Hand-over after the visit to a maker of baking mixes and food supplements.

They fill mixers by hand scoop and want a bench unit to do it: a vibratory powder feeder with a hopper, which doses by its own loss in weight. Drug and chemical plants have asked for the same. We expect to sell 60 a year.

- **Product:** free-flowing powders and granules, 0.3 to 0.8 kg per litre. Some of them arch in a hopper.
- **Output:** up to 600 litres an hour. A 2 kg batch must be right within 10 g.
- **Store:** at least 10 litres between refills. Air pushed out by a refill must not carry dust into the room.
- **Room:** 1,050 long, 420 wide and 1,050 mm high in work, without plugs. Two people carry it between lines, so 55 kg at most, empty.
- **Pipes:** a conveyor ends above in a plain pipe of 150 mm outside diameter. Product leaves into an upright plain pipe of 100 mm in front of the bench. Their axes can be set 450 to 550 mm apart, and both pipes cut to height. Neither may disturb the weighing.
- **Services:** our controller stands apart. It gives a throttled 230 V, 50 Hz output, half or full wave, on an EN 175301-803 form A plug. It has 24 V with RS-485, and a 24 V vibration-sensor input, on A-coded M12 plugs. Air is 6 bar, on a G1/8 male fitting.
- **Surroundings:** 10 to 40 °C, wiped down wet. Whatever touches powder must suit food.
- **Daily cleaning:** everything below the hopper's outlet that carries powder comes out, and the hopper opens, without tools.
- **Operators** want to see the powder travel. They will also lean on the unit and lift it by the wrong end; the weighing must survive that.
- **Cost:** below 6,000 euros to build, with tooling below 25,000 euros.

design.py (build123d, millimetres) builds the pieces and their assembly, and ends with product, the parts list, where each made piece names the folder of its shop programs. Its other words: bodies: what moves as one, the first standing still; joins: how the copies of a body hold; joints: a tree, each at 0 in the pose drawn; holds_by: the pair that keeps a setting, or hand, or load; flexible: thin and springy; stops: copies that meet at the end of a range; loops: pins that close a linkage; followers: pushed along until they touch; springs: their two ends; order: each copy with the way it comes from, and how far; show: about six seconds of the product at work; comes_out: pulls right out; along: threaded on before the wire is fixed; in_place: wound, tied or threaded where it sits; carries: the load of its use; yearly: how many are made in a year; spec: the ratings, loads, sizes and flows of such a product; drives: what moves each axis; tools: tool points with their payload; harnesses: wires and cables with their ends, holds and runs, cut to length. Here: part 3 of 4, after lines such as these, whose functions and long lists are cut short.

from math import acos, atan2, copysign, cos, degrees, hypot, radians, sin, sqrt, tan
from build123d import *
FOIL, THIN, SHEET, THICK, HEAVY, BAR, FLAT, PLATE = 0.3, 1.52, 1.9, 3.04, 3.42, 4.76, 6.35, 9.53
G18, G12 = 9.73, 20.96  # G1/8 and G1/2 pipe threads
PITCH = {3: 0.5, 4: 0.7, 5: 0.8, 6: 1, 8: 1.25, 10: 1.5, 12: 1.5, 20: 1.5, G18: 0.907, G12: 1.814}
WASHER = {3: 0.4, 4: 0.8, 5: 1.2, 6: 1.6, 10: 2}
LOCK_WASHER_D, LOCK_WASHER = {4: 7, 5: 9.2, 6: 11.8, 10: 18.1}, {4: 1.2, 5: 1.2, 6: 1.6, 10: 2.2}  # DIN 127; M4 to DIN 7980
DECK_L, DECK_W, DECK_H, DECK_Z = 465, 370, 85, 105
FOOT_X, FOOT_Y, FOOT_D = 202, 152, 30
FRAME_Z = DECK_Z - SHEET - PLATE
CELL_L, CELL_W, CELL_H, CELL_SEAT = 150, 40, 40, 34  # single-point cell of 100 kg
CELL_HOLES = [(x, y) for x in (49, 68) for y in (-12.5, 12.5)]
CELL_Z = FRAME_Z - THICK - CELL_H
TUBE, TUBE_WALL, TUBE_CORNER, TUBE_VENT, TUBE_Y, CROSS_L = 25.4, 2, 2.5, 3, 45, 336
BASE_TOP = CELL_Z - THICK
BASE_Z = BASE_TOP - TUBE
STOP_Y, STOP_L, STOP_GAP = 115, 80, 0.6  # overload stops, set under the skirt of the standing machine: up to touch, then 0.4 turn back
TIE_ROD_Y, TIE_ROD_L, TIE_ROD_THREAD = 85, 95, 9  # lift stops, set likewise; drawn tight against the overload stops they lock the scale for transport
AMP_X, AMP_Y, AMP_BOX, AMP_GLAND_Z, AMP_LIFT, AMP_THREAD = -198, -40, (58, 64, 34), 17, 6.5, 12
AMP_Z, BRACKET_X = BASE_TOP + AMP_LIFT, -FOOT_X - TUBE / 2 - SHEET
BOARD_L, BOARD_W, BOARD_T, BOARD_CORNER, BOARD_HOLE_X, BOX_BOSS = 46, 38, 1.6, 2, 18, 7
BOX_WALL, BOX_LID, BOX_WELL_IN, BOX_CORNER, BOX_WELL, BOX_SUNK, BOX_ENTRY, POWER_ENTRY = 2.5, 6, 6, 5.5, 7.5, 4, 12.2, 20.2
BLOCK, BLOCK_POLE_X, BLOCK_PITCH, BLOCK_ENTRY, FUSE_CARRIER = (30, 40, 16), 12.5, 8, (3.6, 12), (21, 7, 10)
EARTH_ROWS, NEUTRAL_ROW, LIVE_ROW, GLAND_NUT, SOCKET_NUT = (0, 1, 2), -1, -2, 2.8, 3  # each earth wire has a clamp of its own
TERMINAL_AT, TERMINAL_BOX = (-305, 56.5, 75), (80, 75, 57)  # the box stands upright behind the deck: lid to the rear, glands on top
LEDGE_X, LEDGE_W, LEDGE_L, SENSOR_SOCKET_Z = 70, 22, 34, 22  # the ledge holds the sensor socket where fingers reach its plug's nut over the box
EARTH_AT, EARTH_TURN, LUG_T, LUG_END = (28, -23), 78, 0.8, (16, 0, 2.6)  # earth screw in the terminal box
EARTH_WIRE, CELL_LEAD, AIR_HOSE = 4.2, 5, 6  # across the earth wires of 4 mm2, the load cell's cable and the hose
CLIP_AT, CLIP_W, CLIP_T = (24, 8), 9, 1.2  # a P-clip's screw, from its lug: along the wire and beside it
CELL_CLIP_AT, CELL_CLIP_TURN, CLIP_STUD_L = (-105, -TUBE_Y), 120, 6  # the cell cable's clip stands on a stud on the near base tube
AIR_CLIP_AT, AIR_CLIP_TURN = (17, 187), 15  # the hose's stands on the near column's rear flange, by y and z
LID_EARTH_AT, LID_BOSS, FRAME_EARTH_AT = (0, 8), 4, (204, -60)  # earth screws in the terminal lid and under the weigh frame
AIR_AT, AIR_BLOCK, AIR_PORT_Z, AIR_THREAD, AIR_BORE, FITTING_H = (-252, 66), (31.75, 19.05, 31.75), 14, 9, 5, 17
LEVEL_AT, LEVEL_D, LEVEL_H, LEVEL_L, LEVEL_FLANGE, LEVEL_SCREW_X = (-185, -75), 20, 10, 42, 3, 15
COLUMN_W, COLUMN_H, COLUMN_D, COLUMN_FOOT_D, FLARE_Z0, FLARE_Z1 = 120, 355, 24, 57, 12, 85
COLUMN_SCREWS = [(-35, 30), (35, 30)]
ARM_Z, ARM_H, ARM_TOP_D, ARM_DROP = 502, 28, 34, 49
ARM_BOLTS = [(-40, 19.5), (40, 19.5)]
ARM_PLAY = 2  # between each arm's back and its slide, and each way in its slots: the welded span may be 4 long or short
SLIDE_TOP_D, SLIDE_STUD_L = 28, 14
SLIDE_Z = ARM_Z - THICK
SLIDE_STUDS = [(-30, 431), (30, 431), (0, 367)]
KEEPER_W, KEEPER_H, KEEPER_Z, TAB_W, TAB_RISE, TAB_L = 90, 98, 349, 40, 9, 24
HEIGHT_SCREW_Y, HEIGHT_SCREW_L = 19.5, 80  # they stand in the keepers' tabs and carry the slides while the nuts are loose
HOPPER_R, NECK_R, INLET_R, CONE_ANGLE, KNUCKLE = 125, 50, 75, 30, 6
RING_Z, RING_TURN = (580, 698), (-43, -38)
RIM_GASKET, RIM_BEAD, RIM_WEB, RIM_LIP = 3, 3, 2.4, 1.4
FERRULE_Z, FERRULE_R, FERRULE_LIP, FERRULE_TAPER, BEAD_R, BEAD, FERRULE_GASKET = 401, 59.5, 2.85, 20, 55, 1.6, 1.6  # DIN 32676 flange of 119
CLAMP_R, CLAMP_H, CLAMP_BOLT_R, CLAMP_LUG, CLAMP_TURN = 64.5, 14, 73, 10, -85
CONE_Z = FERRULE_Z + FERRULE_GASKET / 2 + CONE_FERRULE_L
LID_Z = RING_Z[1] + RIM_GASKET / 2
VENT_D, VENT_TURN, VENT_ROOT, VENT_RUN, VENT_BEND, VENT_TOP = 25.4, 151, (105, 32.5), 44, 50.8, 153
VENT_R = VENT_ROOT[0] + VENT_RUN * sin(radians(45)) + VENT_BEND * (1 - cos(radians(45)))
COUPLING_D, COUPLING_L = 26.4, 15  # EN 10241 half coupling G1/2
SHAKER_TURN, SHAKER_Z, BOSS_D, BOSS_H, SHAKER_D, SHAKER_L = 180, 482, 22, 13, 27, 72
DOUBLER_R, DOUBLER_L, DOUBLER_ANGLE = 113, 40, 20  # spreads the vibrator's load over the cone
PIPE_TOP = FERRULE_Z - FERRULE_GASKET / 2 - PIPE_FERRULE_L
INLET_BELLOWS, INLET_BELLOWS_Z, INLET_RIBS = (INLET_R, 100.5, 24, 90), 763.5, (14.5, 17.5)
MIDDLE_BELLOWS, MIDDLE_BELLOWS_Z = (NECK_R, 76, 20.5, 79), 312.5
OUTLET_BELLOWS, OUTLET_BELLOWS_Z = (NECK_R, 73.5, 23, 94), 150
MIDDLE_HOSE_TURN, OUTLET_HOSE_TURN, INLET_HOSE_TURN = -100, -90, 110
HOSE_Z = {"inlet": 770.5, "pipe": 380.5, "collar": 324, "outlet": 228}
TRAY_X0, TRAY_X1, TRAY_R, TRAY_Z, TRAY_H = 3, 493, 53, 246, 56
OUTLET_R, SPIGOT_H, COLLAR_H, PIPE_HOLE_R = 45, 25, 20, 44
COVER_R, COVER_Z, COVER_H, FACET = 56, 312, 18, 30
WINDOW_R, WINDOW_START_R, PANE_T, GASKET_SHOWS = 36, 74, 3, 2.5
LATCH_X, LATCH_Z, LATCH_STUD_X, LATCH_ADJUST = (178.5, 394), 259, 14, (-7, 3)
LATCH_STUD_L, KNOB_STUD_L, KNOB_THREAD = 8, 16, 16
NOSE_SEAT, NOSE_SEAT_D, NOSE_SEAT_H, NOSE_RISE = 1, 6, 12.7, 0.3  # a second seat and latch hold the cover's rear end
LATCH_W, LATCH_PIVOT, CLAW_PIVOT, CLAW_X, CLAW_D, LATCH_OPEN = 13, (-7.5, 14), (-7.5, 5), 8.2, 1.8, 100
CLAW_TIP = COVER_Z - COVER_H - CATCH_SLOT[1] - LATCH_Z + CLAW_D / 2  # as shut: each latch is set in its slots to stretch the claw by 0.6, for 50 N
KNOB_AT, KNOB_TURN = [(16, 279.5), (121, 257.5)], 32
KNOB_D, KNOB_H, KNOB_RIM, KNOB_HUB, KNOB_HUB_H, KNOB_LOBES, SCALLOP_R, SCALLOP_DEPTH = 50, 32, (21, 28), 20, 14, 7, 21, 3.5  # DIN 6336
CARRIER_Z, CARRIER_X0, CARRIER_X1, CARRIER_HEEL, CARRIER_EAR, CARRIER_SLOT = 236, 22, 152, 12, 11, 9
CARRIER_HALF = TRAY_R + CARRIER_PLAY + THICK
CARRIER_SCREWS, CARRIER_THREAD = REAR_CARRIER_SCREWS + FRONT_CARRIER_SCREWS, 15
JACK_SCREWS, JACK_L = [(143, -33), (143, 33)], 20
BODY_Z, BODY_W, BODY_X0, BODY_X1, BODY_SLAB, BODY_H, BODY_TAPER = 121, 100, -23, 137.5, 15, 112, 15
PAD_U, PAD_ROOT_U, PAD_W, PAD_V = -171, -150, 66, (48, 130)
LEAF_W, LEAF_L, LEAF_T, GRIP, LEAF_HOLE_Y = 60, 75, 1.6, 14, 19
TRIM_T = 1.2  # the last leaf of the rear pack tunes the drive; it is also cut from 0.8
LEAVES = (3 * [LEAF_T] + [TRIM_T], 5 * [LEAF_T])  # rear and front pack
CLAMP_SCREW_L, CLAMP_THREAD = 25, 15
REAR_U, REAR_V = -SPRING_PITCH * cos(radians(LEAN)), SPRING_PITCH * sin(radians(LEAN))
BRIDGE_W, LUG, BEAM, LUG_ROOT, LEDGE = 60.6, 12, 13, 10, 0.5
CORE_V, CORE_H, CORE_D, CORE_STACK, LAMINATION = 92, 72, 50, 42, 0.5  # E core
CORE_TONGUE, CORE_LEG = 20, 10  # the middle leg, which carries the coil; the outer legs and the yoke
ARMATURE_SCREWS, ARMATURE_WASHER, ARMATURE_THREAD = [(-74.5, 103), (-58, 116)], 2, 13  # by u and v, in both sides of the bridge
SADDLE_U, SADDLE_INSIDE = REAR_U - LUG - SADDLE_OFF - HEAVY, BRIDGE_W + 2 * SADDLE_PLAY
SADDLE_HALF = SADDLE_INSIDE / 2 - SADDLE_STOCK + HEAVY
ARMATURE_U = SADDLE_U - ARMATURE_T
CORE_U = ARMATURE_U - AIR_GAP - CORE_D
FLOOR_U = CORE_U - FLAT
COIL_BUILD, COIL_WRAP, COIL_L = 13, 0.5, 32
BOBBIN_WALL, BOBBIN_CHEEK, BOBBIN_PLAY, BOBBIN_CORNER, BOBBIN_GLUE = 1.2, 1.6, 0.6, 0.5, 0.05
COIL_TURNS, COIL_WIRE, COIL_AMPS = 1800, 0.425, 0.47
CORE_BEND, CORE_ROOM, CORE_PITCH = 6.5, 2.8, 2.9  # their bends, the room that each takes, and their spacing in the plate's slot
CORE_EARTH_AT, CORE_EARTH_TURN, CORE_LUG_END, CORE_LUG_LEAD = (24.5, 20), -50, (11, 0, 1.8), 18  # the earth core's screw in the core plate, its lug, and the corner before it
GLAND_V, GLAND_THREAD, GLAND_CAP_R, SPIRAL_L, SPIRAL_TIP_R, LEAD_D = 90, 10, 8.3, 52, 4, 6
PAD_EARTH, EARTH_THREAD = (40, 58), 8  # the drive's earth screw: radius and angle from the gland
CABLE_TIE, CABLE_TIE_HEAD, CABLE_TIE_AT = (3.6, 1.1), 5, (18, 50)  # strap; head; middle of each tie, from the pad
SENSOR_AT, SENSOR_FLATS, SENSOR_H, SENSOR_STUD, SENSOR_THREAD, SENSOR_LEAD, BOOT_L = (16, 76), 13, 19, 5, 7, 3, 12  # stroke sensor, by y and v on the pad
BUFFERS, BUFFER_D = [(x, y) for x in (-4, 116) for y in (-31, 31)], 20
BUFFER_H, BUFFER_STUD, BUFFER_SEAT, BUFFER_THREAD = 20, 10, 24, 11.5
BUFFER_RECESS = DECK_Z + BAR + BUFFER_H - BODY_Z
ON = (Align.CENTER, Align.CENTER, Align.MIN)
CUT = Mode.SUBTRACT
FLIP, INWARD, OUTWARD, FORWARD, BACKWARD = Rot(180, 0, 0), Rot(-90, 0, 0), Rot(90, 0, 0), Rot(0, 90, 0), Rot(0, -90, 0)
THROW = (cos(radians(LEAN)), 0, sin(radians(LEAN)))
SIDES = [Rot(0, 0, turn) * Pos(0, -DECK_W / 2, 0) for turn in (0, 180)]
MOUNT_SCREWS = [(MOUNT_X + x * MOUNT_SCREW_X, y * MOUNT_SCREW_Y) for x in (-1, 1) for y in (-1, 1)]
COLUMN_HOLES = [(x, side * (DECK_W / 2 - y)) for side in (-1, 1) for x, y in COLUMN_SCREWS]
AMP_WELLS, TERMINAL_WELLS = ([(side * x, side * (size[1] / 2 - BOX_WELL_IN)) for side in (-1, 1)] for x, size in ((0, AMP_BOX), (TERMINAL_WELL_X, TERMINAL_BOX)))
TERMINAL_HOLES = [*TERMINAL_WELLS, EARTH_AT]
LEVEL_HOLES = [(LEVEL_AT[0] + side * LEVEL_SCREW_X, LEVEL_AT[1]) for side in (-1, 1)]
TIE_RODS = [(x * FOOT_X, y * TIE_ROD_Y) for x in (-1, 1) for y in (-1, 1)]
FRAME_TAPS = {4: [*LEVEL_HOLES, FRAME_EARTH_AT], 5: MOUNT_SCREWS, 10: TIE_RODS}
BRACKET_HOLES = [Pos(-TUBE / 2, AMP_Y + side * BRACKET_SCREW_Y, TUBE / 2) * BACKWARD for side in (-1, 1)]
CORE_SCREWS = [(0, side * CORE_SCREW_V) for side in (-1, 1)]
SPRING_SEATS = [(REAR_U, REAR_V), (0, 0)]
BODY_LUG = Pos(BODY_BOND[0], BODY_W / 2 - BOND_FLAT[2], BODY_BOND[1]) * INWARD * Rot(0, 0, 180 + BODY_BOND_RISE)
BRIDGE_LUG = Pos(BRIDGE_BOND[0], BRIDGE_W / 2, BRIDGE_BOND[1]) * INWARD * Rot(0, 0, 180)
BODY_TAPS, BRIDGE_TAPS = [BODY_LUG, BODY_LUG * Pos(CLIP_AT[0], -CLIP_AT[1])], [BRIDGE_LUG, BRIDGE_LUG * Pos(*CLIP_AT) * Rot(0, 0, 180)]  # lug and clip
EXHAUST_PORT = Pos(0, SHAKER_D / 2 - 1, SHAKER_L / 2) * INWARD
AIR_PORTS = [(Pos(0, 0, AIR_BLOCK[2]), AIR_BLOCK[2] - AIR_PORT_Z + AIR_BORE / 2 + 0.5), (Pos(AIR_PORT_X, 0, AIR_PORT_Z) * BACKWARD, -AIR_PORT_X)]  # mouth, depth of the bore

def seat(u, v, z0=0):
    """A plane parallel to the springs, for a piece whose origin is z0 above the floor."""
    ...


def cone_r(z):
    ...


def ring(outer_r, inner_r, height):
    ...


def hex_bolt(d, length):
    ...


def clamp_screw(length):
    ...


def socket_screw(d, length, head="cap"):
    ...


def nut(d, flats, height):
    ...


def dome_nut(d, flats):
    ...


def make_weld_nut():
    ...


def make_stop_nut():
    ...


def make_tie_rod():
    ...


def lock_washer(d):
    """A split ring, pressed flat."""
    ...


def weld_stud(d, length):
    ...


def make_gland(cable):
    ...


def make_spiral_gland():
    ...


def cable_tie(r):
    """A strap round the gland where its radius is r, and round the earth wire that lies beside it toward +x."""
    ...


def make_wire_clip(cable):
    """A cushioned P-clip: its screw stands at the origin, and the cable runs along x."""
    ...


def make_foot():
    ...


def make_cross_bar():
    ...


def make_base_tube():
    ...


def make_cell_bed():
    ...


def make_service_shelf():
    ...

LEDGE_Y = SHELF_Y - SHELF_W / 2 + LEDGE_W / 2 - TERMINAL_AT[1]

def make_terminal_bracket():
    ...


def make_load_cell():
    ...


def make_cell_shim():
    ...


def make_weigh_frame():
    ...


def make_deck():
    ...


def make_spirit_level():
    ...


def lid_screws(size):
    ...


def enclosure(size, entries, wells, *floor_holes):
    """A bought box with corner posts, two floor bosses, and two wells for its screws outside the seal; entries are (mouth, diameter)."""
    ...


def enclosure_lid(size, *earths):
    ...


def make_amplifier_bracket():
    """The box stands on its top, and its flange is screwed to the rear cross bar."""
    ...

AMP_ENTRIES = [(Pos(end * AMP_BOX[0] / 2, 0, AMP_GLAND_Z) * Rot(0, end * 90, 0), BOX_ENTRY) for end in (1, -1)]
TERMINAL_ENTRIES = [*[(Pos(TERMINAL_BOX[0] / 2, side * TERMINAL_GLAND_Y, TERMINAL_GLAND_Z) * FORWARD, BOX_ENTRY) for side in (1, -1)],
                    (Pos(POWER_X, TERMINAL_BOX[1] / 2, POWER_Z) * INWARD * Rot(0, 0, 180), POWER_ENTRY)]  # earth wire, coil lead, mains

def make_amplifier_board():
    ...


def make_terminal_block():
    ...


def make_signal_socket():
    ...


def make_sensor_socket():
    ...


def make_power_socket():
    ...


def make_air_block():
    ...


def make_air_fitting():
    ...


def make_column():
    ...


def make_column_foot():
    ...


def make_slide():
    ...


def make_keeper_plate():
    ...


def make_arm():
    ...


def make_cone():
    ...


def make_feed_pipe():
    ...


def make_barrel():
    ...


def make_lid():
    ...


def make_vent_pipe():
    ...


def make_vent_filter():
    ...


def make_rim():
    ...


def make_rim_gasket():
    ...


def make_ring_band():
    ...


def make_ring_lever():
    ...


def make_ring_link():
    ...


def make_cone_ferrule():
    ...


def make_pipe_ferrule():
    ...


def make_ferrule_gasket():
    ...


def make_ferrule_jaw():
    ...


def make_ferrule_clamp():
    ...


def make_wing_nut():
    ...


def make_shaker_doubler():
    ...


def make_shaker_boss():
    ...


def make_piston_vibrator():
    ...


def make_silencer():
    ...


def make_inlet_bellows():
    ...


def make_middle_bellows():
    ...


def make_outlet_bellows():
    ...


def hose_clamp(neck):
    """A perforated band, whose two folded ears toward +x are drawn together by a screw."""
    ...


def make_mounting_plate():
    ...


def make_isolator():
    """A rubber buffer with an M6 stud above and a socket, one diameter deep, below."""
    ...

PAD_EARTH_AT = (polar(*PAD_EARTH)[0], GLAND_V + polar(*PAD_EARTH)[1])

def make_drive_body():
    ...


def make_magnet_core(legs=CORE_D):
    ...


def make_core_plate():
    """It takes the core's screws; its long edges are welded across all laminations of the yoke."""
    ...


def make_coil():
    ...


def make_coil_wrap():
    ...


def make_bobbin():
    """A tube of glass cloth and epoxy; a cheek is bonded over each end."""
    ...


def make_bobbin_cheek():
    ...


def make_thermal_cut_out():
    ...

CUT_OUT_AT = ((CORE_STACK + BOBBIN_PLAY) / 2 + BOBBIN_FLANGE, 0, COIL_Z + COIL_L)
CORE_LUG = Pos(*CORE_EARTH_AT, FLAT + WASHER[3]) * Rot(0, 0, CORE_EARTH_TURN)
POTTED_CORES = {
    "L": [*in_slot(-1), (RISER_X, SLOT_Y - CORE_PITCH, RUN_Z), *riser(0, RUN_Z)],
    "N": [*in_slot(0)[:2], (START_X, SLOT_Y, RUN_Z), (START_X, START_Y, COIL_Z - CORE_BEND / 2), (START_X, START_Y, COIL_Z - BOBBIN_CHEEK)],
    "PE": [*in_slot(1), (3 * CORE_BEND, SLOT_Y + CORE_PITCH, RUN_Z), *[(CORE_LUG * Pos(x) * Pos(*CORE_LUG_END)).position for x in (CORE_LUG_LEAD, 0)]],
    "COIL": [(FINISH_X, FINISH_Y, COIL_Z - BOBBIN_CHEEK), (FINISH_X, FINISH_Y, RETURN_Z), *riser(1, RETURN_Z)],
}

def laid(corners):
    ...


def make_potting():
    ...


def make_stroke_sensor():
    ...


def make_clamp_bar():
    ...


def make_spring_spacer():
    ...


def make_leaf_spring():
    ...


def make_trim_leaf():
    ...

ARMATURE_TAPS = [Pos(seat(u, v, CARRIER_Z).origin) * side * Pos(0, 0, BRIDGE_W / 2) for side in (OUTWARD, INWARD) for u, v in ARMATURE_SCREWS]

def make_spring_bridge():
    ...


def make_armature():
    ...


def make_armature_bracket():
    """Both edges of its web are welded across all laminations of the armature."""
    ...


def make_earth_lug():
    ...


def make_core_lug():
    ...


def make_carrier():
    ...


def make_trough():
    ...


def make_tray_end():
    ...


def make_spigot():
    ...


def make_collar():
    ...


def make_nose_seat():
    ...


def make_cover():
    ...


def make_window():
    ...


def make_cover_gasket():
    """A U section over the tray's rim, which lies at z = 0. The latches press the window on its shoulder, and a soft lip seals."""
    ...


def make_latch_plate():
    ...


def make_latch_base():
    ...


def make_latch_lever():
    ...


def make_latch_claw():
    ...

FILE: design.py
def make_star_knob():
    r, (under, over) = KNOB_D / 2, KNOB_RIM
    with BuildPart() as part:
        with BuildSketch(Plane.XZ) as section:
            with BuildLine():
                Polyline((0, KNOB_H), (0, 0), (KNOB_HUB / 2, 0), (KNOB_HUB / 2, KNOB_HUB_H), (r, under), (r, over))
                TangentArc((0, KNOB_H), (r, over), tangent=(1, 0))
            make_face()
            fillet(section.vertices().group_by(Axis.X)[-1], 1.5)
            fillet(section.vertices().sort_by_distance((KNOB_HUB / 2, KNOB_HUB_H, 0))[0], 4)
        revolve(axis=Axis.Z)
        with BuildSketch() as star:
            Circle(r - 0.1)
            with PolarLocations(r - SCALLOP_DEPTH + SCALLOP_R, KNOB_LOBES, 180 / KNOB_LOBES):
                Circle(SCALLOP_R, mode=CUT)
            fillet(star.vertices(), 2)
        extrude(amount=KNOB_H + 1, mode=Mode.INTERSECT)
        Cylinder(4, KNOB_THREAD, align=ON, mode=CUT)  # M8 bush
    return part.part


# Places that several copies share
CORNERS = [(x, y) for x in (-1, 1) for y in (-1, 1)]
STUD_PLACES = [side * Pos(x, THICK, z) * INWARD for side in SIDES for x, z in SLIDE_STUDS]
BOLT_PLACES = [side * Pos(x, y, ARM_Z) for side in SIDES for x, y in ARM_BOLTS]
HEIGHT_PLACES = [side * Pos(0, HEIGHT_SCREW_Y, KEEPER_Z + KEEPER_H + TAB_RISE) for side in SIDES]
RINGS = [Pos(0, 0, z) * Rot(0, 0, turn) for z, turn in zip(RING_Z, RING_TURN)]
CLAMP = Pos(0, 0, FERRULE_Z) * Rot(0, 0, CLAMP_TURN)
WING = CLAMP * Pos(CLAMP_BOLT_R, CLAMP_LUG) * INWARD
VENT = Pos(0, 0, LID_Z) * Rot(0, 0, VENT_TURN)
SHAKER = Rot(0, 0, SHAKER_TURN) * Pos(cone_r(SHAKER_Z), 0, SHAKER_Z) * Rot(0, 90 + CONE_ANGLE, 0)
VIBRATOR = SHAKER * Pos(0, 0, THICK + BOSS_H)
PACKS = [seat(u, v + LEAF_L / 2).location for u, v in SPRING_SEATS]
STACKED = [(t, pack * Pos(0, 0, k * (LEAF_T + FOIL))) for pack, leaves in zip(PACKS, LEAVES) for k, t in enumerate(leaves)]
LEAF_PLACES, TRIM_PLACES = ([place for t, place in STACKED if t == gauge] for gauge in (LEAF_T, TRIM_T))
GRIPS = [(pack * Pos(0, end * (LEAF_L - GRIP) / 2), leaves) for end in (-1, 1) for pack, leaves in zip(PACKS, LEAVES)]
SPACER_PLACES = [grip * Pos(0, 0, k * (LEAF_T + FOIL) - FOIL) for grip, leaves in GRIPS for k in range(1, len(leaves))]
BAR_PLACES = [grip * Pos(0, 0, sum(leaves) + (len(leaves) - 1) * FOIL) for grip, leaves in GRIPS]
GRIP_SCREWS = [bar * Pos(side * LEAF_HOLE_Y, 0, BAR) for bar in BAR_PLACES for side in (-1, 1)]
NOSES = [Pos(x, 0, LATCH_Z) * Rot(0, 0, turn) * Pos(0, -TRAY_R) for x, turn in ((TRAY_X1, 90), (TRAY_X0, -90))]
LATCHES = [Pos(x, 0, LATCH_Z) * Rot(0, 0, turn) * Pos(0, -TRAY_R) for turn in (0, 180) for x in LATCH_X] + [nose * Pos(0, -NOSE_SEAT, NOSE_RISE) for nose in NOSES]
CLAW_LEAN = Pos(0, *CLAW_PIVOT) * Rot(-degrees(atan2(NOSE_SEAT, CLAW_TIP - CLAW_D - CLAW_PIVOT[1])), 0, 0) * Pos(0, *CLAW_PIVOT).inverse()  # the end claws reach in past their seats
CLAWS = LATCHES[:4] + [latch * CLAW_LEAN for latch in LATCHES[4:]]
LATCH_STUDS = [latch * Pos(side * LATCH_STUD_X, 0) * OUTWARD for latch in LATCHES for side in (-1, 1)]
KNOBS = [Pos(x, 0, z) * Rot(0, 0, turn) * Pos(0, -TRAY_R) * OUTWARD for turn in (0, 180) for x, z in KNOB_AT]
AMP, TERMINAL, AIR = Pos(AMP_X, AMP_Y, AMP_Z), Pos(*TERMINAL_AT) * BACKWARD, Pos(*AIR_AT, BASE_Z + FLAT) * Rot(0, 0, -90)
AMP_PORTS, TERMINAL_PORTS = [AMP * mouth for mouth, _ in AMP_ENTRIES], [TERMINAL * mouth for mouth, _ in TERMINAL_ENTRIES]
SENSOR_PORT = TERMINAL * Pos(LEDGE_X - THICK, LEDGE_Y, SENSOR_SOCKET_Z) * BACKWARD
MAGNET, BOBBIN, PAD = seat(FLOOR_U, CORE_V).location, seat(CORE_U + CORE_LEG, CORE_V).location, seat(PAD_U, 0).location
DRIVE_GLAND, SENSOR = PAD * Pos(0, GLAND_V) * FLIP, PAD * Pos(*SENSOR_AT) * FLIP
CABLE_TIES = [DRIVE_GLAND * Pos(0, 0, z) * Rot(0, 0, -PAD_EARTH[1]) for z in CABLE_TIE_AT]
CLIPS = [Pos(0, 0, BODY_Z) * BODY_TAPS[1], Pos(0, 0, CARRIER_Z) * BRIDGE_TAPS[1]]
CELL_CLIP, AIR_CLIP = Pos(*CELL_CLIP_AT, BASE_TOP) * Rot(0, 0, CELL_CLIP_TURN), SIDES[0] * Pos(-COLUMN_W / 2, *AIR_CLIP_AT) * BACKWARD * Rot(0, 0, AIR_CLIP_TURN)
EARTHS = [PAD * Pos(*PAD_EARTH_AT) * FLIP * Rot(0, 0, 180 - PAD_EARTH[1]), TERMINAL * Pos(*EARTH_AT, BOX_WALL) * Rot(0, 0, EARTH_TURN)]
BONDS = [Pos(0, 0, BODY_Z) * BODY_LUG, Pos(0, 0, CARRIER_Z) * BRIDGE_LUG, TERMINAL * Pos(*LID_EARTH_AT, TERMINAL_BOX[2] - BOX_LID - LID_BOSS) * FLIP * Rot(0, 0, 90),
         Pos(FOOT_X, 0, BASE_Z) * BRACKET_HOLES[1], Pos(*FRAME_EARTH_AT, FRAME_Z) * FLIP * Rot(0, 0, 180)]
LUGS = [place * Pos(0, 0, WASHER[4]) for place in EARTHS + BONDS]  # each between two toothed washers: one bites into the metal, one locks the screw
EXHAUST = VIBRATOR * EXHAUST_PORT

if __name__ == "__main__":
    foot, cross_bar, base_tube, cell_shim, air_fitting = make_foot(), make_cross_bar(), make_base_tube(), make_cell_shim(), make_air_fitting()
    column, column_foot, slide, keeper_plate, arm = make_column(), make_column_foot(), make_slide(), make_keeper_plate(), make_arm()
    rim, rim_gasket, ring_band, ring_lever, ring_link = make_rim(), make_rim_gasket(), make_ring_band(), make_ring_lever(), make_ring_link()
    isolator, leaf_spring, spring_spacer, clamp_bar = make_isolator(), make_leaf_spring(), make_spring_spacer(), make_clamp_bar()
    tray_end, nose_seat, star_knob, small_clamp = make_tray_end(), make_nose_seat(), make_star_knob(), hose_clamp(NECK_R)
    latch_plate, latch_base, latch_lever, latch_claw = make_latch_plate(), make_latch_base(), make_latch_lever(), make_latch_claw()
    stop_bolt, stop_washer, tie_rod, stop_nut = hex_bolt(10, STOP_L), ring(10, 5.25, WASHER[10]), make_tie_rod(), make_stop_nut()
    arm_bolt, height_screw, jack_screw, grip_screw, bobbin_cheek, wire_clip = hex_bolt(10, 20), hex_bolt(10, HEIGHT_SCREW_L), hex_bolt(6, JACK_L), clamp_screw(CLAMP_SCREW_L), make_bobbin_cheek(), make_wire_clip(EARTH_WIRE)
    bed_screw, column_screw, plate_screw, box_screw, board_screw = socket_screw(6, 30), socket_screw(8, 20), socket_screw(5, 16), socket_screw(4, 12), socket_screw(3, 6)
    cell_screw, isolator_screw, armature_screw, carrier_screw = socket_screw(6, 30, "sunk"), socket_screw(6, 10, "sunk"), socket_screw(5, 16, "button"), socket_screw(6, 16, "button")
    lock_nut, weld_nut, jack_nut, slide_nut, latch_nut = nut(10, 16, 5), make_weld_nut(), nut(6, 10, 5.2), dome_nut(6, 10), dome_nut(4, 7)
    gland_nut, box_nut, lid_screw, clip_stud = nut(12, 15, GLAND_NUT), nut(4, 7, 3.2), socket_screw(4, 8), weld_stud(4, CLIP_STUD_L)
    washer, plate_washer, armature_washer, latch_washer = ring(6, 3.2, WASHER[6]), ring(7.5, 2.65, WASHER[5]), ring(7.5, 2.65, ARMATURE_WASHER), ring(4.5, 2.15, WASHER[4])
    arm_washer, slide_lock, plate_lock, latch_lock = lock_washer(10), lock_washer(6), lock_washer(5), lock_washer(4)
    earth_lug, toothed_washer, earth_screw, core_screw = make_earth_lug(), ring(4, 2.15, WASHER[4]), socket_screw(4, 8), socket_screw(5, 20)
    slide_stud, knob_stud, latch_stud, level_screw = weld_stud(6, SLIDE_STUD_L), weld_stud(8, KNOB_STUD_L), weld_stud(4, LATCH_STUD_L), socket_screw(4, 12, "button")
    assembly = Compound(children=[
        *[Pos(x * FOOT_X, 0, BASE_Z) * cross_bar for x in (-1, 1)],  # Cross bar
        *[Pos(0, y * TUBE_Y, BASE_Z + TUBE / 2) * base_tube for y in (-1, 1)],  # Base tube
        Pos(0, 0, BASE_TOP - PLATE) * make_cell_bed(),  # Cell bed-1
        *[Pos(x * FOOT_X, y * FOOT_Y) * foot for x, y in CORNERS],  # Foot
        *[Pos(x * FOOT_X, y * FOOT_Y, BASE_Z) * FLIP * lock_nut for x, y in CORNERS],  # Lock nut
        *[Pos(x * FOOT_X, y * STOP_Y, BASE_Z - WASHER[10]) * FLIP * lock_nut for x, y in CORNERS],  # Lock nut
        *[Pos(x, y, FRAME_Z) * FLIP * lock_nut for x, y in TIE_RODS],  # Lock nut
        *[Pos(x * FOOT_X, y * STOP_Y, BASE_Z) * FLIP * stop_washer for x, y in CORNERS],  # Stop washer
        *[Pos(x * FOOT_X, y * STOP_Y, FRAME_Z - STOP_GAP - STOP_L) * FLIP * stop_bolt for x, y in CORNERS],  # Overload stop
        *[Pos(x, y, FRAME_Z + TIE_ROD_THREAD) * tie_rod for x, y in TIE_RODS],  # Tie rod
        *[Pos(x, y, BASE_Z - STOP_GAP) * FLIP * stop_nut for x, y in TIE_RODS],  # Stop nut
        Pos(0, 0, BASE_Z) * make_service_shelf(),  # Service shelf-1
        TERMINAL * make_terminal_bracket(),  # Terminal bracket-1
        Pos(0, 0, CELL_Z) * make_load_cell(),  # Load cell-1
        *[Rot(0, 0, turn) * Pos((CELL_L - CELL_SEAT) / 2, 0, z) * cell_shim for turn, z in ((180, BASE_TOP), (0, CELL_Z + CELL_H))],  # Cell shim
        *[Pos(-x, y, BASE_TOP - PLATE) * FLIP * bed_screw for x, y in CELL_HOLES],  # Bed screw
        *[Pos(x, y, FRAME_Z + PLATE) * cell_screw for x, y in CELL_HOLES],  # Cell screw
        Pos(0, 0, FRAME_Z) * make_weigh_frame(),  # Weigh frame-1
        Pos(0, 0, DECK_Z) * make_deck(),  # Deck-1
        Pos(*LEVEL_AT, DECK_Z) * make_spirit_level(),  # Spirit level-1
        *[Pos(x, y, DECK_Z + LEVEL_FLANGE) * level_screw for x, y in LEVEL_HOLES],  # Level screw
        Pos(BRACKET_X, AMP_Y, AMP_Z) * Rot(0, 0, 180) * make_amplifier_bracket(),  # Amplifier bracket-1
        AMP * enclosure(AMP_BOX, AMP_ENTRIES, AMP_WELLS),  # Amplifier box-1
        AMP * Pos(0, 0, AMP_BOX[2] - BOX_LID) * enclosure_lid(AMP_BOX),  # Amplifier lid-1
        AMP * Pos(0, 0, BOX_BOSS) * make_amplifier_board(),  # Amplifier board-1
        TERMINAL * enclosure(TERMINAL_BOX, TERMINAL_ENTRIES, TERMINAL_WELLS, EARTH_AT),  # Terminal box-1
        TERMINAL * Pos(0, 0, TERMINAL_BOX[2] - BOX_LID) * enclosure_lid(TERMINAL_BOX, LID_EARTH_AT),  # Terminal lid-1
        TERMINAL * Pos(0, 0, BOX_BOSS) * make_terminal_block(),  # Terminal block-1
        *[box * Pos(x * BOARD_HOLE_X, 0, BOX_BOSS + BOARD_T) * board_screw for box in (AMP, TERMINAL) for x in (-1, 1)],  # Board screw
        *[Pos(-FOOT_X, 0, BASE_Z) * hole * Pos(0, 0, SHEET) * box_screw for hole in BRACKET_HOLES],  # Box screw
        *[TERMINAL * Pos(*at, BOX_WALL) * box_screw for at in TERMINAL_WELLS],  # Box screw
        *[AMP * Pos(*at, BOX_WALL) * lid_screw for at in AMP_WELLS],  # Amplifier screw
        *[AMP * Pos(*at, -SHEET) * FLIP * box_nut for at in AMP_WELLS],  # Amplifier nut
        *[box * Pos(x, y, size[2] - BOX_SUNK) * lid_screw for box, size in ((AMP, AMP_BOX), (TERMINAL, TERMINAL_BOX)) for x, y in lid_screws(size)],  # Lid screw
        *[port * Pos(0, 0, -BOX_WALL - GLAND_NUT) * Rot(0, 0, 30) * gland_nut for port in AMP_PORTS + TERMINAL_PORTS[:2]],  # Gland nut
        SENSOR_PORT * Pos(0, 0, -THICK - GLAND_NUT) * gland_nut,  # Gland nut-5
        TERMINAL_PORTS[0] * make_gland(EARTH_WIRE),  # Gland-1
        TERMINAL_PORTS[1] * make_gland(LEAD_D),  # Lead gland-1
        AMP_PORTS[0] * make_gland(CELL_LEAD),  # Cell gland-1
        SENSOR_PORT * make_sensor_socket(),  # Sensor socket-1
        TERMINAL_PORTS[2] * make_power_socket(),  # Power socket-1
        TERMINAL_PORTS[2] * Pos(0, 0, -BOX_WALL - SOCKET_NUT) * Rot(0, 0, 30) * nut(20, 24, SOCKET_NUT),  # Socket nut-1
        AMP_PORTS[1] * make_signal_socket(),  # Signal socket-1
        AIR * make_air_block(),  # Air block-1
        *[port * air_fitting for port in (AIR * Pos(0, 0, AIR_BLOCK[2]), VIBRATOR * Pos(0, 0, SHAKER_L))],  # Air fitting
        *[side * Pos(0, 0, DECK_Z) * column for side in SIDES],  # Column
        *[side * Pos(0, 0, DECK_Z) * column_foot for side in SIDES],  # Column foot
        *[Pos(x, y, FRAME_Z) * FLIP * column_screw for x, y in COLUMN_HOLES],  # Column screw
        *[place * slide_stud for place in STUD_PLACES],  # Slide stud
        *[side * Pos(0, THICK, SLIDE_Z) * slide for side in SIDES],  # Slide
        *[side * Pos(0, 2 * THICK, KEEPER_Z) * keeper_plate for side in SIDES],  # Keeper plate
        *[place * Pos(0, 0, THICK + SHEET) * washer for place in STUD_PLACES],  # Slide washer
        *[place * Pos(0, 0, THICK + SHEET + WASHER[6]) * slide_lock for place in STUD_PLACES],  # Slide lock washer
        *[place * Pos(0, 0, THICK + SHEET + WASHER[6] + LOCK_WASHER[6]) * slide_nut for place in STUD_PLACES],  # Slide nut
        *[place * Pos(0, 0, -2 * THICK) * FLIP * weld_nut for place in BOLT_PLACES],  # Weld nut
        *[place * Pos(0, 0, -SHEET) * FLIP * weld_nut for place in HEIGHT_PLACES],  # Weld nut
        *[place * lock_nut for place in HEIGHT_PLACES],  # Lock nut
        *[side * Pos(0, HEIGHT_SCREW_Y, SLIDE_Z - THICK - HEIGHT_SCREW_L) * FLIP * height_screw for side in SIDES],  # Height screw
        *[side * Pos(0, -ARM_PLAY, ARM_Z) * arm for side in SIDES],  # Arm
        *[place * arm_washer for place in BOLT_PLACES],  # Arm washer
        *[place * Pos(0, 0, LOCK_WASHER[10]) * arm_bolt for place in BOLT_PLACES],  # Arm bolt
        Pos(0, 0, CONE_Z) * make_cone(),  # Cone-1
        Pos(0, 0, FERRULE_Z + FERRULE_GASKET / 2) * make_cone_ferrule(),  # Cone ferrule-1
        SHAKER * Pos(DOUBLER_L / 2, 0, -DOUBLER_R) * BACKWARD * Rot(0, 0, 90 - DOUBLER_ANGLE / 2) * make_shaker_doubler(),  # Shaker doubler-1
        SHAKER * Pos(0, 0, THICK) * make_shaker_boss(),  # Shaker boss-1
        VIBRATOR * make_piston_vibrator(),  # Piston vibrator-1
        EXHAUST * make_silencer(),  # Silencer-1
        Pos(0, 0, RING_Z[0] + RIM_GASKET / 2) * make_barrel(),  # Barrel-1
        Pos(0, 0, LID_Z) * make_lid(),  # Lid-1
        *[Pos(0, 0, z) * way * Pos(0, 0, RIM_GASKET / 2) * rim for z in RING_Z for way in (FLIP, Location())],  # Rim
        *[Pos(0, 0, z) * rim_gasket for z in RING_Z],  # Rim gasket
        *[place * ring_band for place in RINGS],  # Ring band
        *[place * ring_lever for place in RINGS],  # Ring lever
        *[place * ring_link for place in RINGS],  # Ring link
        VENT * Pos(VENT_ROOT[0], 0, VENT_ROOT[1]) * make_vent_pipe(),  # Vent pipe-1
        VENT * Pos(VENT_R, 0, VENT_TOP) * ring(COUPLING_D / 2, G12 / 2, COUPLING_L),  # Vent coupling-1
        VENT * Pos(VENT_R, 0, VENT_TOP + COUPLING_L) * make_vent_filter(),  # Vent filter-1
        Pos(0, 0, INLET_BELLOWS_Z) * make_inlet_bellows(),  # Inlet bellows-1
        Pos(0, 0, HOSE_Z["inlet"]) * Rot(0, 0, INLET_HOSE_TURN) * hose_clamp(INLET_R),  # Inlet hose clamp-1
        CLAMP * make_ferrule_gasket(),  # Ferrule gasket-1
        CLAMP * make_ferrule_clamp(),  # Ferrule clamp-1
        CLAMP * make_ferrule_jaw(),  # Ferrule jaw-1
        WING * make_wing_nut(),  # Wing nut-1
        Pos(0, 0, FERRULE_Z - FERRULE_GASKET / 2) * FLIP * make_pipe_ferrule(),  # Pipe ferrule-1
        Pos(0, 0, PIPE_TOP) * make_feed_pipe(),  # Feed pipe-1
        Pos(0, 0, MIDDLE_BELLOWS_Z) * make_middle_bellows(),  # Middle bellows-1
        *[Pos(0, 0, HOSE_Z[at]) * Rot(0, 0, MIDDLE_HOSE_TURN) * FLIP * small_clamp for at in ("pipe", "collar")],  # Hose clamp
        Pos(TRAY_X1, 0, HOSE_Z["outlet"]) * Rot(0, 0, OUTLET_HOSE_TURN) * small_clamp,  # Hose clamp-3
        Pos(0, 0, DECK_Z) * make_mounting_plate(),  # Mounting plate-1
        *[Pos(x, y, DECK_Z + BAR) * plate_washer for x, y in MOUNT_SCREWS],  # Plate washer
        *[Pos(x, y, DECK_Z + BAR + WASHER[5]) * plate_lock for x, y in MOUNT_SCREWS],  # Plate lock washer
        *[Pos(x, y, DECK_Z + BAR + WASHER[5] + LOCK_WASHER[5]) * plate_screw for x, y in MOUNT_SCREWS],  # Plate screw
        *[Pos(x, y, DECK_Z + BAR) * isolator for x, y in BUFFERS],  # Isolator
        *[Pos(x, y, DECK_Z) * FLIP * isolator_screw for x, y in BUFFERS],  # Isolator screw
        Pos(0, 0, BODY_Z) * make_drive_body(),  # Drive body-1
        MAGNET * make_core_plate(),  # Core plate-1
        seat(CORE_U, CORE_V).location * make_magnet_core(),  # Magnet core-1
        *[seat(PAD_U, CORE_V).location * Pos(*at) * FLIP * core_screw for at in CORE_SCREWS],  # Core screw
        BOBBIN * make_bobbin(),  # Bobbin-1
        *[BOBBIN * Pos(0, 0, z) * bobbin_cheek for z in (0, BOBBIN_CHEEK + COIL_L)],  # Bobbin cheek
        BOBBIN * Pos(0, 0, BOBBIN_CHEEK) * make_coil(),  # Coil-1
        BOBBIN * Pos(0, 0, BOBBIN_CHEEK) * make_coil_wrap(),  # Coil wrap-1
        MAGNET * Pos(*CUT_OUT_AT) * make_thermal_cut_out(),  # Thermal cut-out-1
        MAGNET * CORE_LUG * Pos(0, 0, -WASHER[3]) * ring(3, 1.6, WASHER[3]),  # Core washer-1
        MAGNET * CORE_LUG * make_core_lug(),  # Core lug-1
        MAGNET * CORE_LUG * Pos(0, 0, LUG_T) * board_screw,  # Core earth screw-1
        MAGNET * make_potting(),  # Potting-1
        DRIVE_GLAND * make_spiral_gland(),  # Spiral gland-1
        CABLE_TIES[0] * cable_tie(GLAND_CAP_R),  # Gland tie-1
        CABLE_TIES[1] * cable_tie(SPIRAL_TIP_R),  # Lead tie-1
        SENSOR * make_stroke_sensor(),  # Stroke sensor-1
        *[place * earth_lug for place in LUGS],  # Earth lug
        *[place * Pos(0, 0, LUG_T) * toothed_washer for place in LUGS],  # Toothed washer
        *[place * toothed_washer for place in EARTHS + BONDS],  # Toothed washer
        *[place * Pos(0, 0, LUG_T + WASHER[4]) * earth_screw for place in (LUGS[0], *LUGS[2:])],  # Earth screw
        LUGS[1] * Pos(0, 0, LUG_T + WASHER[4]) * box_screw,  # Box screw-5
        *[place * wire_clip for place in CLIPS],  # Wire clip
        *[place * Pos(0, 0, CLIP_T) * toothed_washer for place in CLIPS],  # Toothed washer
        *[place * Pos(0, 0, CLIP_T + WASHER[4]) * earth_screw for place in CLIPS],  # Earth screw
        CELL_CLIP * make_wire_clip(CELL_LEAD),  # Cell clip-1
        AIR_CLIP * make_wire_clip(AIR_HOSE),  # Air clip-1
        *[place * clip_stud for place in (CELL_CLIP, AIR_CLIP)],  # Clip stud
        *[place * Pos(0, 0, CLIP_T) * toothed_washer for place in (CELL_CLIP, AIR_CLIP)],  # Toothed washer
        *[place * Pos(0, 0, CLIP_T + WASHER[4]) * latch_nut for place in (CELL_CLIP, AIR_CLIP)],  # Clip nut
        *[place * leaf_spring for place in LEAF_PLACES],  # Leaf spring
        TRIM_PLACES[0] * make_trim_leaf(),  # Trim leaf-1
        *[place * spring_spacer for place in SPACER_PLACES],  # Spring spacer
        *[place * clamp_bar for place in BAR_PLACES],  # Clamp bar
        *[place * grip_screw for place in GRIP_SCREWS],  # Clamp screw
        Pos(0, 0, CARRIER_Z) * make_spring_bridge(),  # Spring bridge-1
        seat(ARMATURE_U, CORE_V).location * make_armature(),  # Armature-1
        seat(SADDLE_U, CORE_V).location * make_armature_bracket(),  # Armature bracket-1
        *[Pos(0, 0, CARRIER_Z) * tap * Pos(0, 0, SADDLE_HALF - BRIDGE_W / 2) * armature_washer for tap in ARMATURE_TAPS],  # Armature washer
        *[Pos(0, 0, CARRIER_Z) * tap * Pos(0, 0, SADDLE_HALF - BRIDGE_W / 2 + ARMATURE_WASHER) * armature_screw for tap in ARMATURE_TAPS],  # Armature screw

        Pos(0, 0, CARRIER_Z) * make_carrier(),  # Carrier-1
        *[Pos(x, y, CARRIER_Z + THICK) * carrier_screw for x, y in CARRIER_SCREWS],  # Carrier screw
        *[Pos(x, y, TRAY_Z - JACK_L) * FLIP * jack_screw for x, y in JACK_SCREWS],  # Jack screw
        *[Pos(x, y, CARRIER_Z + THICK) * jack_nut for x, y in JACK_SCREWS],  # Jack nut
        Pos(TRAY_X0, 0, TRAY_Z) * make_trough(),  # Trough-1
        *[Pos(x, 0, TRAY_Z) * Rot(0, 0, turn) * tray_end for x, turn in ((TRAY_X0, 180), (TRAY_X1, 0))],  # Tray end
        Pos(TRAY_X1, 0, TRAY_Z - SPIGOT_H) * make_spigot(),  # Spigot-1
        *[place * nose_seat for place in NOSES],  # Nose seat
        *[place * knob_stud for place in KNOBS],  # Knob stud
        *[place * Pos(0, 0, CARRIER_HALF - TRAY_R) * Rot(0, 0, KNOB_TURN) * star_knob for place in KNOBS],  # Star knob
        Pos(TRAY_X1, 0, OUTLET_BELLOWS_Z) * make_outlet_bellows(),  # Outlet bellows-1
        Pos(TRAY_X0, 0, TRAY_Z + TRAY_H) * make_cover_gasket(),  # Cover gasket-1
        Pos(TRAY_X0, 0, COVER_Z - THIN - PANE_T) * make_window(),  # Window-1
        Pos(TRAY_X0, 0, COVER_Z) * make_cover(),  # Cover-1
        Pos(0, 0, COVER_Z) * make_collar(),  # Collar-1
        *[place * latch_stud for place in LATCH_STUDS],  # Latch stud
        *[place * Pos(0, 0, SHEET) * latch_washer for place in LATCH_STUDS],  # Latch washer
        *[place * Pos(0, 0, SHEET + WASHER[4]) * latch_lock for place in LATCH_STUDS],  # Latch lock washer
        *[place * Pos(0, 0, SHEET + WASHER[4] + LOCK_WASHER[4]) * Rot(0, 0, 30) * latch_nut for place in LATCH_STUDS],  # Latch nut
        *[place * latch_plate for place in LATCHES],  # Latch plate
        *[place * latch_base for place in LATCHES],  # Latch base
        *[place * latch_lever for place in LATCHES],  # Latch lever
        *[place * latch_claw for place in CLAWS],  # Latch claw
    ])


def some(piece, *numbers):
    return [f"{piece}-{k}" for k in numbers]


def every(piece, count, first=1):
    return some(piece, *range(first, first + count))


def point(place, x=0, y=0, z=0):
    return [round(v, 3) for v in (place * Pos(x, y, z)).position]


def way(place, x=0, y=0, z=1):
    return [round(v, 6) for v in (place * Pos(x, y, z)).position - place.position]


def made(material, finish, *names, **words):
    return {name: {"folder": name.lower().replace(" ", "_"), "material": material, "finish": finish, **({"threads": TAPPED[name]} if name in TAPPED else {}), **words} for name in names}


def thread(male, d, start, end):
    return {"male": male, "d": d, "pitch": PITCH[d], "from": start, "to": end}


def along_z(male, d, z0, z1, places=((0, 0),)):
    return [thread(male, d, [x, y, z0], [x, y, z1]) for x, y in places]


def in_seat(d, place, depth, spread=(0,)):
    return [thread(False, d, point(place.location, y), point(place.location, y, 0, depth)) for y in spread]


def box_threads(size):
    top = size[2] - BOX_LID
    return along_z(False, 4, top, top - 10, lid_screws(size)) + along_z(False, 3, BOX_BOSS, BOX_BOSS - 6, [(-BOARD_HOLE_X, 0), (BOARD_HOLE_X, 0)])


def stainless(name, **words):
    return {"bought": name, "material": "stainless steel 304", "finish": "stainless steel", **words}


def put(copies, source=(0, 0, 1), travel=60):
    return {"put": [copies] if isinstance(copies, str) else copies, "from": list(source), "travel": travel}


def group(name, first, *steps):
    return {"group": name, "steps": [{"put": [first]}, *steps]}


def joined(kind, first, others):
    return [[first, other, kind] for other in others]


def paired(kind, firsts, seconds):
    return [[a, b, kind] for a, b in zip(firsts, seconds)]


UP, DOWN, FRONT, REAR, NEAR, FAR = [0, 0, 1], [0, 0, -1], [1, 0, 0], [-1, 0, 0], [0, -1, 0], [0, 1, 0]
RECOIL = [-v for v in THROW]
SATIN, POLISHED = "stainless steel", "polished stainless steel"
RING_UNIT, LATCH_UNIT, CLAMP_UNIT = "lever clamp ring for 250 rims", "spring-claw toggle latch 14 x 45 with hooked tips", "sanitary clamp DN100 with wing nut"
LEAF_HOLES = (-LEAF_HOLE_Y, LEAF_HOLE_Y)
TAPPED = {
    "Cross bar": along_z(False, 10, 0, TUBE, [(0, side * y) for side in (-1, 1) for y in (FOOT_Y, STOP_Y)]) + [thread(False, 4, point(hole), point(hole, z=-AMP_THREAD)) for hole in BRACKET_HOLES],
    "Weigh frame": [hole for size, places in FRAME_TAPS.items() for hole in along_z(False, size, 0, PLATE, places)],
    "Terminal bracket": along_z(False, 4, 0, -THICK, TERMINAL_HOLES),
    "Air block": [thread(False, G18, point(mouth), point(mouth, z=-AIR_THREAD)) for mouth, _ in AIR_PORTS],
    "Column foot": along_z(False, 8, 0, PLATE, COLUMN_SCREWS),
    "Shaker boss": along_z(False, 8, 0, BOSS_H),
    "Carrier": along_z(False, 6, 0, THICK, JACK_SCREWS),
    "Core plate": along_z(False, 5, 0, FLAT, CORE_SCREWS) + along_z(False, 3, 0, FLAT, [CORE_EARTH_AT]),
    "Drive body": [*[hole for u, v in SPRING_SEATS for hole in in_seat(6, seat(u, v + GRIP / 2, BODY_Z), -CLAMP_THREAD, LEAF_HOLES)], *in_seat(12, seat(PAD_U, GLAND_V, BODY_Z), GLAND_THREAD),
                   *[hole for (y, v), d, depth in ((PAD_EARTH_AT, 4, EARTH_THREAD), (SENSOR_AT, 6, SENSOR_THREAD)) for hole in in_seat(d, seat(PAD_U, v, BODY_Z), depth, [y])],
                   *[thread(False, 4, point(tap), point(tap, z=-EARTH_THREAD)) for tap in BODY_TAPS],
                   *along_z(False, 6, BUFFER_RECESS, BUFFER_RECESS + BUFFER_THREAD, BUFFERS)],
    "Spring bridge": [*in_seat(6, seat(0, LEAF_L - GRIP / 2, CARRIER_Z), -LUG, LEAF_HOLES), *in_seat(6, seat(REAR_U, REAR_V + LEAF_L - GRIP / 2, CARRIER_Z), -LUG, LEAF_HOLES),
                      *[thread(False, 5, point(tap), point(tap, z=-ARMATURE_THREAD)) for tap in ARMATURE_TAPS], *along_z(False, 6, 0, -CARRIER_THREAD, CARRIER_SCREWS),
                      *[thread(False, 4, point(tap), point(tap, z=-EARTH_THREAD)) for tap in BRIDGE_TAPS]],
}
BELLOWS = ["Inlet bellows-1", "Middle bellows-1", "Outlet bellows-1"]
HOPPER = ["Cone-1", "Cone ferrule-1", "Shaker doubler-1", "Shaker boss-1", "Piston vibrator-1", "Silencer-1", "Air fitting-2", "Barrel-1", "Lid-1",
          "Vent pipe-1", "Vent coupling-1", "Vent filter-1", "Inlet bellows-1", "Inlet hose clamp-1",
          "Ferrule gasket-1", "Ferrule clamp-1", "Ferrule jaw-1", "Pipe ferrule-1", "Feed pipe-1", "Hose clamp-1", "Middle bellows-1", *every("Slide", 2), *every("Weld nut", 4), *every("Arm", 2), *every("Arm washer", 4),
          *every("Arm bolt", 4), *every("Rim", 4), *every("Rim gasket", 2), *every("Ring band", 2)]
ISOLATORS, ISOLATOR_SCREWS, SPACERS = every("Isolator", 4), every("Isolator screw", 4), len(SPACER_PLACES) // 2
PACK_COPIES = [[*every("Leaf spring", len(LEAVES[0]) - 1), "Trim leaf-1"], every("Leaf spring", len(LEAVES[1]), len(LEAVES[0]))]
DRIVE = ["Mounting plate-1", "Drive body-1", "Core plate-1", "Magnet core-1", "Bobbin-1", *every("Bobbin cheek", 2), "Coil-1", "Coil wrap-1", "Thermal cut-out-1", "Potting-1",
         "Spiral gland-1", "Gland tie-1", "Lead tie-1", "Stroke sensor-1", *every("Core screw", 2), "Core washer-1", "Core lug-1", "Core earth screw-1",
         *some("Earth lug", 1, 3), "Wire clip-1", *some("Toothed washer", 1, 3, 8, 10, 15), *some("Earth screw", 1, 2, 7), *ISOLATORS, *ISOLATOR_SCREWS,
         *sum(PACK_COPIES, []), *every("Spring spacer", SPACERS), *every("Clamp bar", 2), *every("Clamp screw", 4)]
TRAY = ["Spring bridge-1", "Armature-1", "Armature bracket-1", "Carrier-1", "Trough-1", "Spigot-1", "Outlet bellows-1", "Cover gasket-1", "Window-1", "Cover-1", "Collar-1",
        "Earth lug-4", "Wire clip-2", *some("Toothed washer", 4, 11, 16), *some("Earth screw", 3, 8), *every("Spring spacer", SPACERS, SPACERS + 1), *every("Clamp bar", 2, 3),
        *every("Clamp screw", 4, 5), *every("Armature washer", 4), *every("Armature screw", 4), *every("Carrier screw", 4), *every("Jack screw", 2), *every("Jack nut", 2),
        *every("Tray end", 2), *every("Nose seat", 2), *every("Knob stud", 4), *some("Hose clamp", 2, 3), *every("Latch stud", 12), *every("Latch washer", 12),
        *every("Latch lock washer", 12), *every("Latch nut", 12), *every("Latch plate", 6), *every("Latch base", 6)]


def earth_steps(k, screw, source, lug_source=None):
    return [put(f"Toothed washer-{k + len(LUGS)}", source), put(f"Earth lug-{k}", lug_source or source), put(f"Toothed washer-{k}", source), put(screw, source)]


def clip_steps(k):
    return [put(copy, FAR) for copy in (f"Wire clip-{k}", f"Toothed washer-{k + 2 * len(LUGS)}", f"Earth screw-{k + len(LUGS) - 1}")]


def stud_clip_steps(k, clip, source):
    return [put(copy, source) for copy in (clip, f"Toothed washer-{k + 2 * len(LUGS) + len(CLIPS)}", f"Clip nut-{k}")]


def pack_steps(k):
    """One pack of leaves and spacers, clamped at both ends."""
    path, (first, *others) = [[10 * v for v in THROW], [0, -120, 0]], PACK_COPIES[k]
    steps = [{"put": [first], "path": path}]
    for spacer, copy in enumerate(others, 1 + k * (len(LEAVES[0]) - 1)):
        steps += [{"put": some("Spring spacer", spacer, spacer + SPACERS), "path": path}, {"put": [copy], "path": path}]
    steps.append({"put": some("Clamp bar", k + 1, k + 3), "path": path})
    for n, side in ((2 * k + 1, -1), (2 * k + 2, 1)):
        steps.append({"put": some("Clamp screw", n, n + 4), "path": [[CLAMP_SCREW_L * v for v in THROW], [0, side * 80, 0]]})
    return steps


# Wiring. In a run, a number is the free length to the next hold or end, and points are where the fitter leads it

def wire_end(copy, by, place, at=(0, 0, 0), out=UP, **words):
    return {"on": copy, "by": by, "at": point(place, *at), "out": way(place, *out), **words}


def lug_end(k, screw, **words):
    return wire_end(screw, "ring M4", LUGS[k - 1], LUG_END, FRONT, drawn=f"Earth lug-{k}", **words)


def block_end(side, row, **words):
    """A ferrule in the terminal block: the supply comes in below (-1), and the drive's wires above (1)."""
    return wire_end("Terminal block-1", "ferrule", TERMINAL, (side * BLOCK_POLE_X, row * BLOCK_PITCH, BOX_BOSS + BLOCK[2]), **words)


def jacket_end(place, z, **words):
    return {"by": "strip", "at": point(place, z=z), "along": way(place), **words}


def hold(copy, place, at, along=UP, **words):
    return {"by": copy, "at": point(place, *at), "along": way(place, *along), **words}


def led(place, *points):
    return [point(place, *at) for at in points]


def potted(start, length, net, end):
    """A wire that is bent along its way round the magnet before the resin is poured."""
    path = laid(POTTED_CORES[net])
    steps = round(2 * path.length / CORE_BEND)
    return {"via": [start, length, *led(MAGNET, *[path @ (k / steps) for k in range(1, steps)]), end], "dressed": True}


def earth_wire(name, after, mm2, ends, run, holds=None):
    return {"name": name, "after": after, "ends": ends, "holds": holds or {}, "runs": [run], "wires": [["PE", *[f"{end}.1" for end in ends], f"{mm2} mm2 flex green-yellow"]]}


MAINS_CORES = [("L", "brown", COIL_AMPS), ("N", "blue", COIL_AMPS), ("PE", "green-yellow", 0)]
MAINS_ROWS = {"L": LIVE_ROW, "N": NEUTRAL_ROW, "PE": EARTH_ROWS[0]}
CELL_CORES = [("EXC", "red", 0.014), ("GND", "black", 0.014), ("SIGN", "white", 0), ("SIGP", "green", 0)]  # in the order of the board's J2
SIGNAL_CORES = [("+24V", 1, "brown", 0.03), ("GND", 3, "blue", 0.03), ("B", 4, "black", 0.03), ("A", 2, "white", 0.03)]  # in the order of its J1, with the M12 pin of each
DRIVE_FITTED = {"after": "Plate screw-1"}
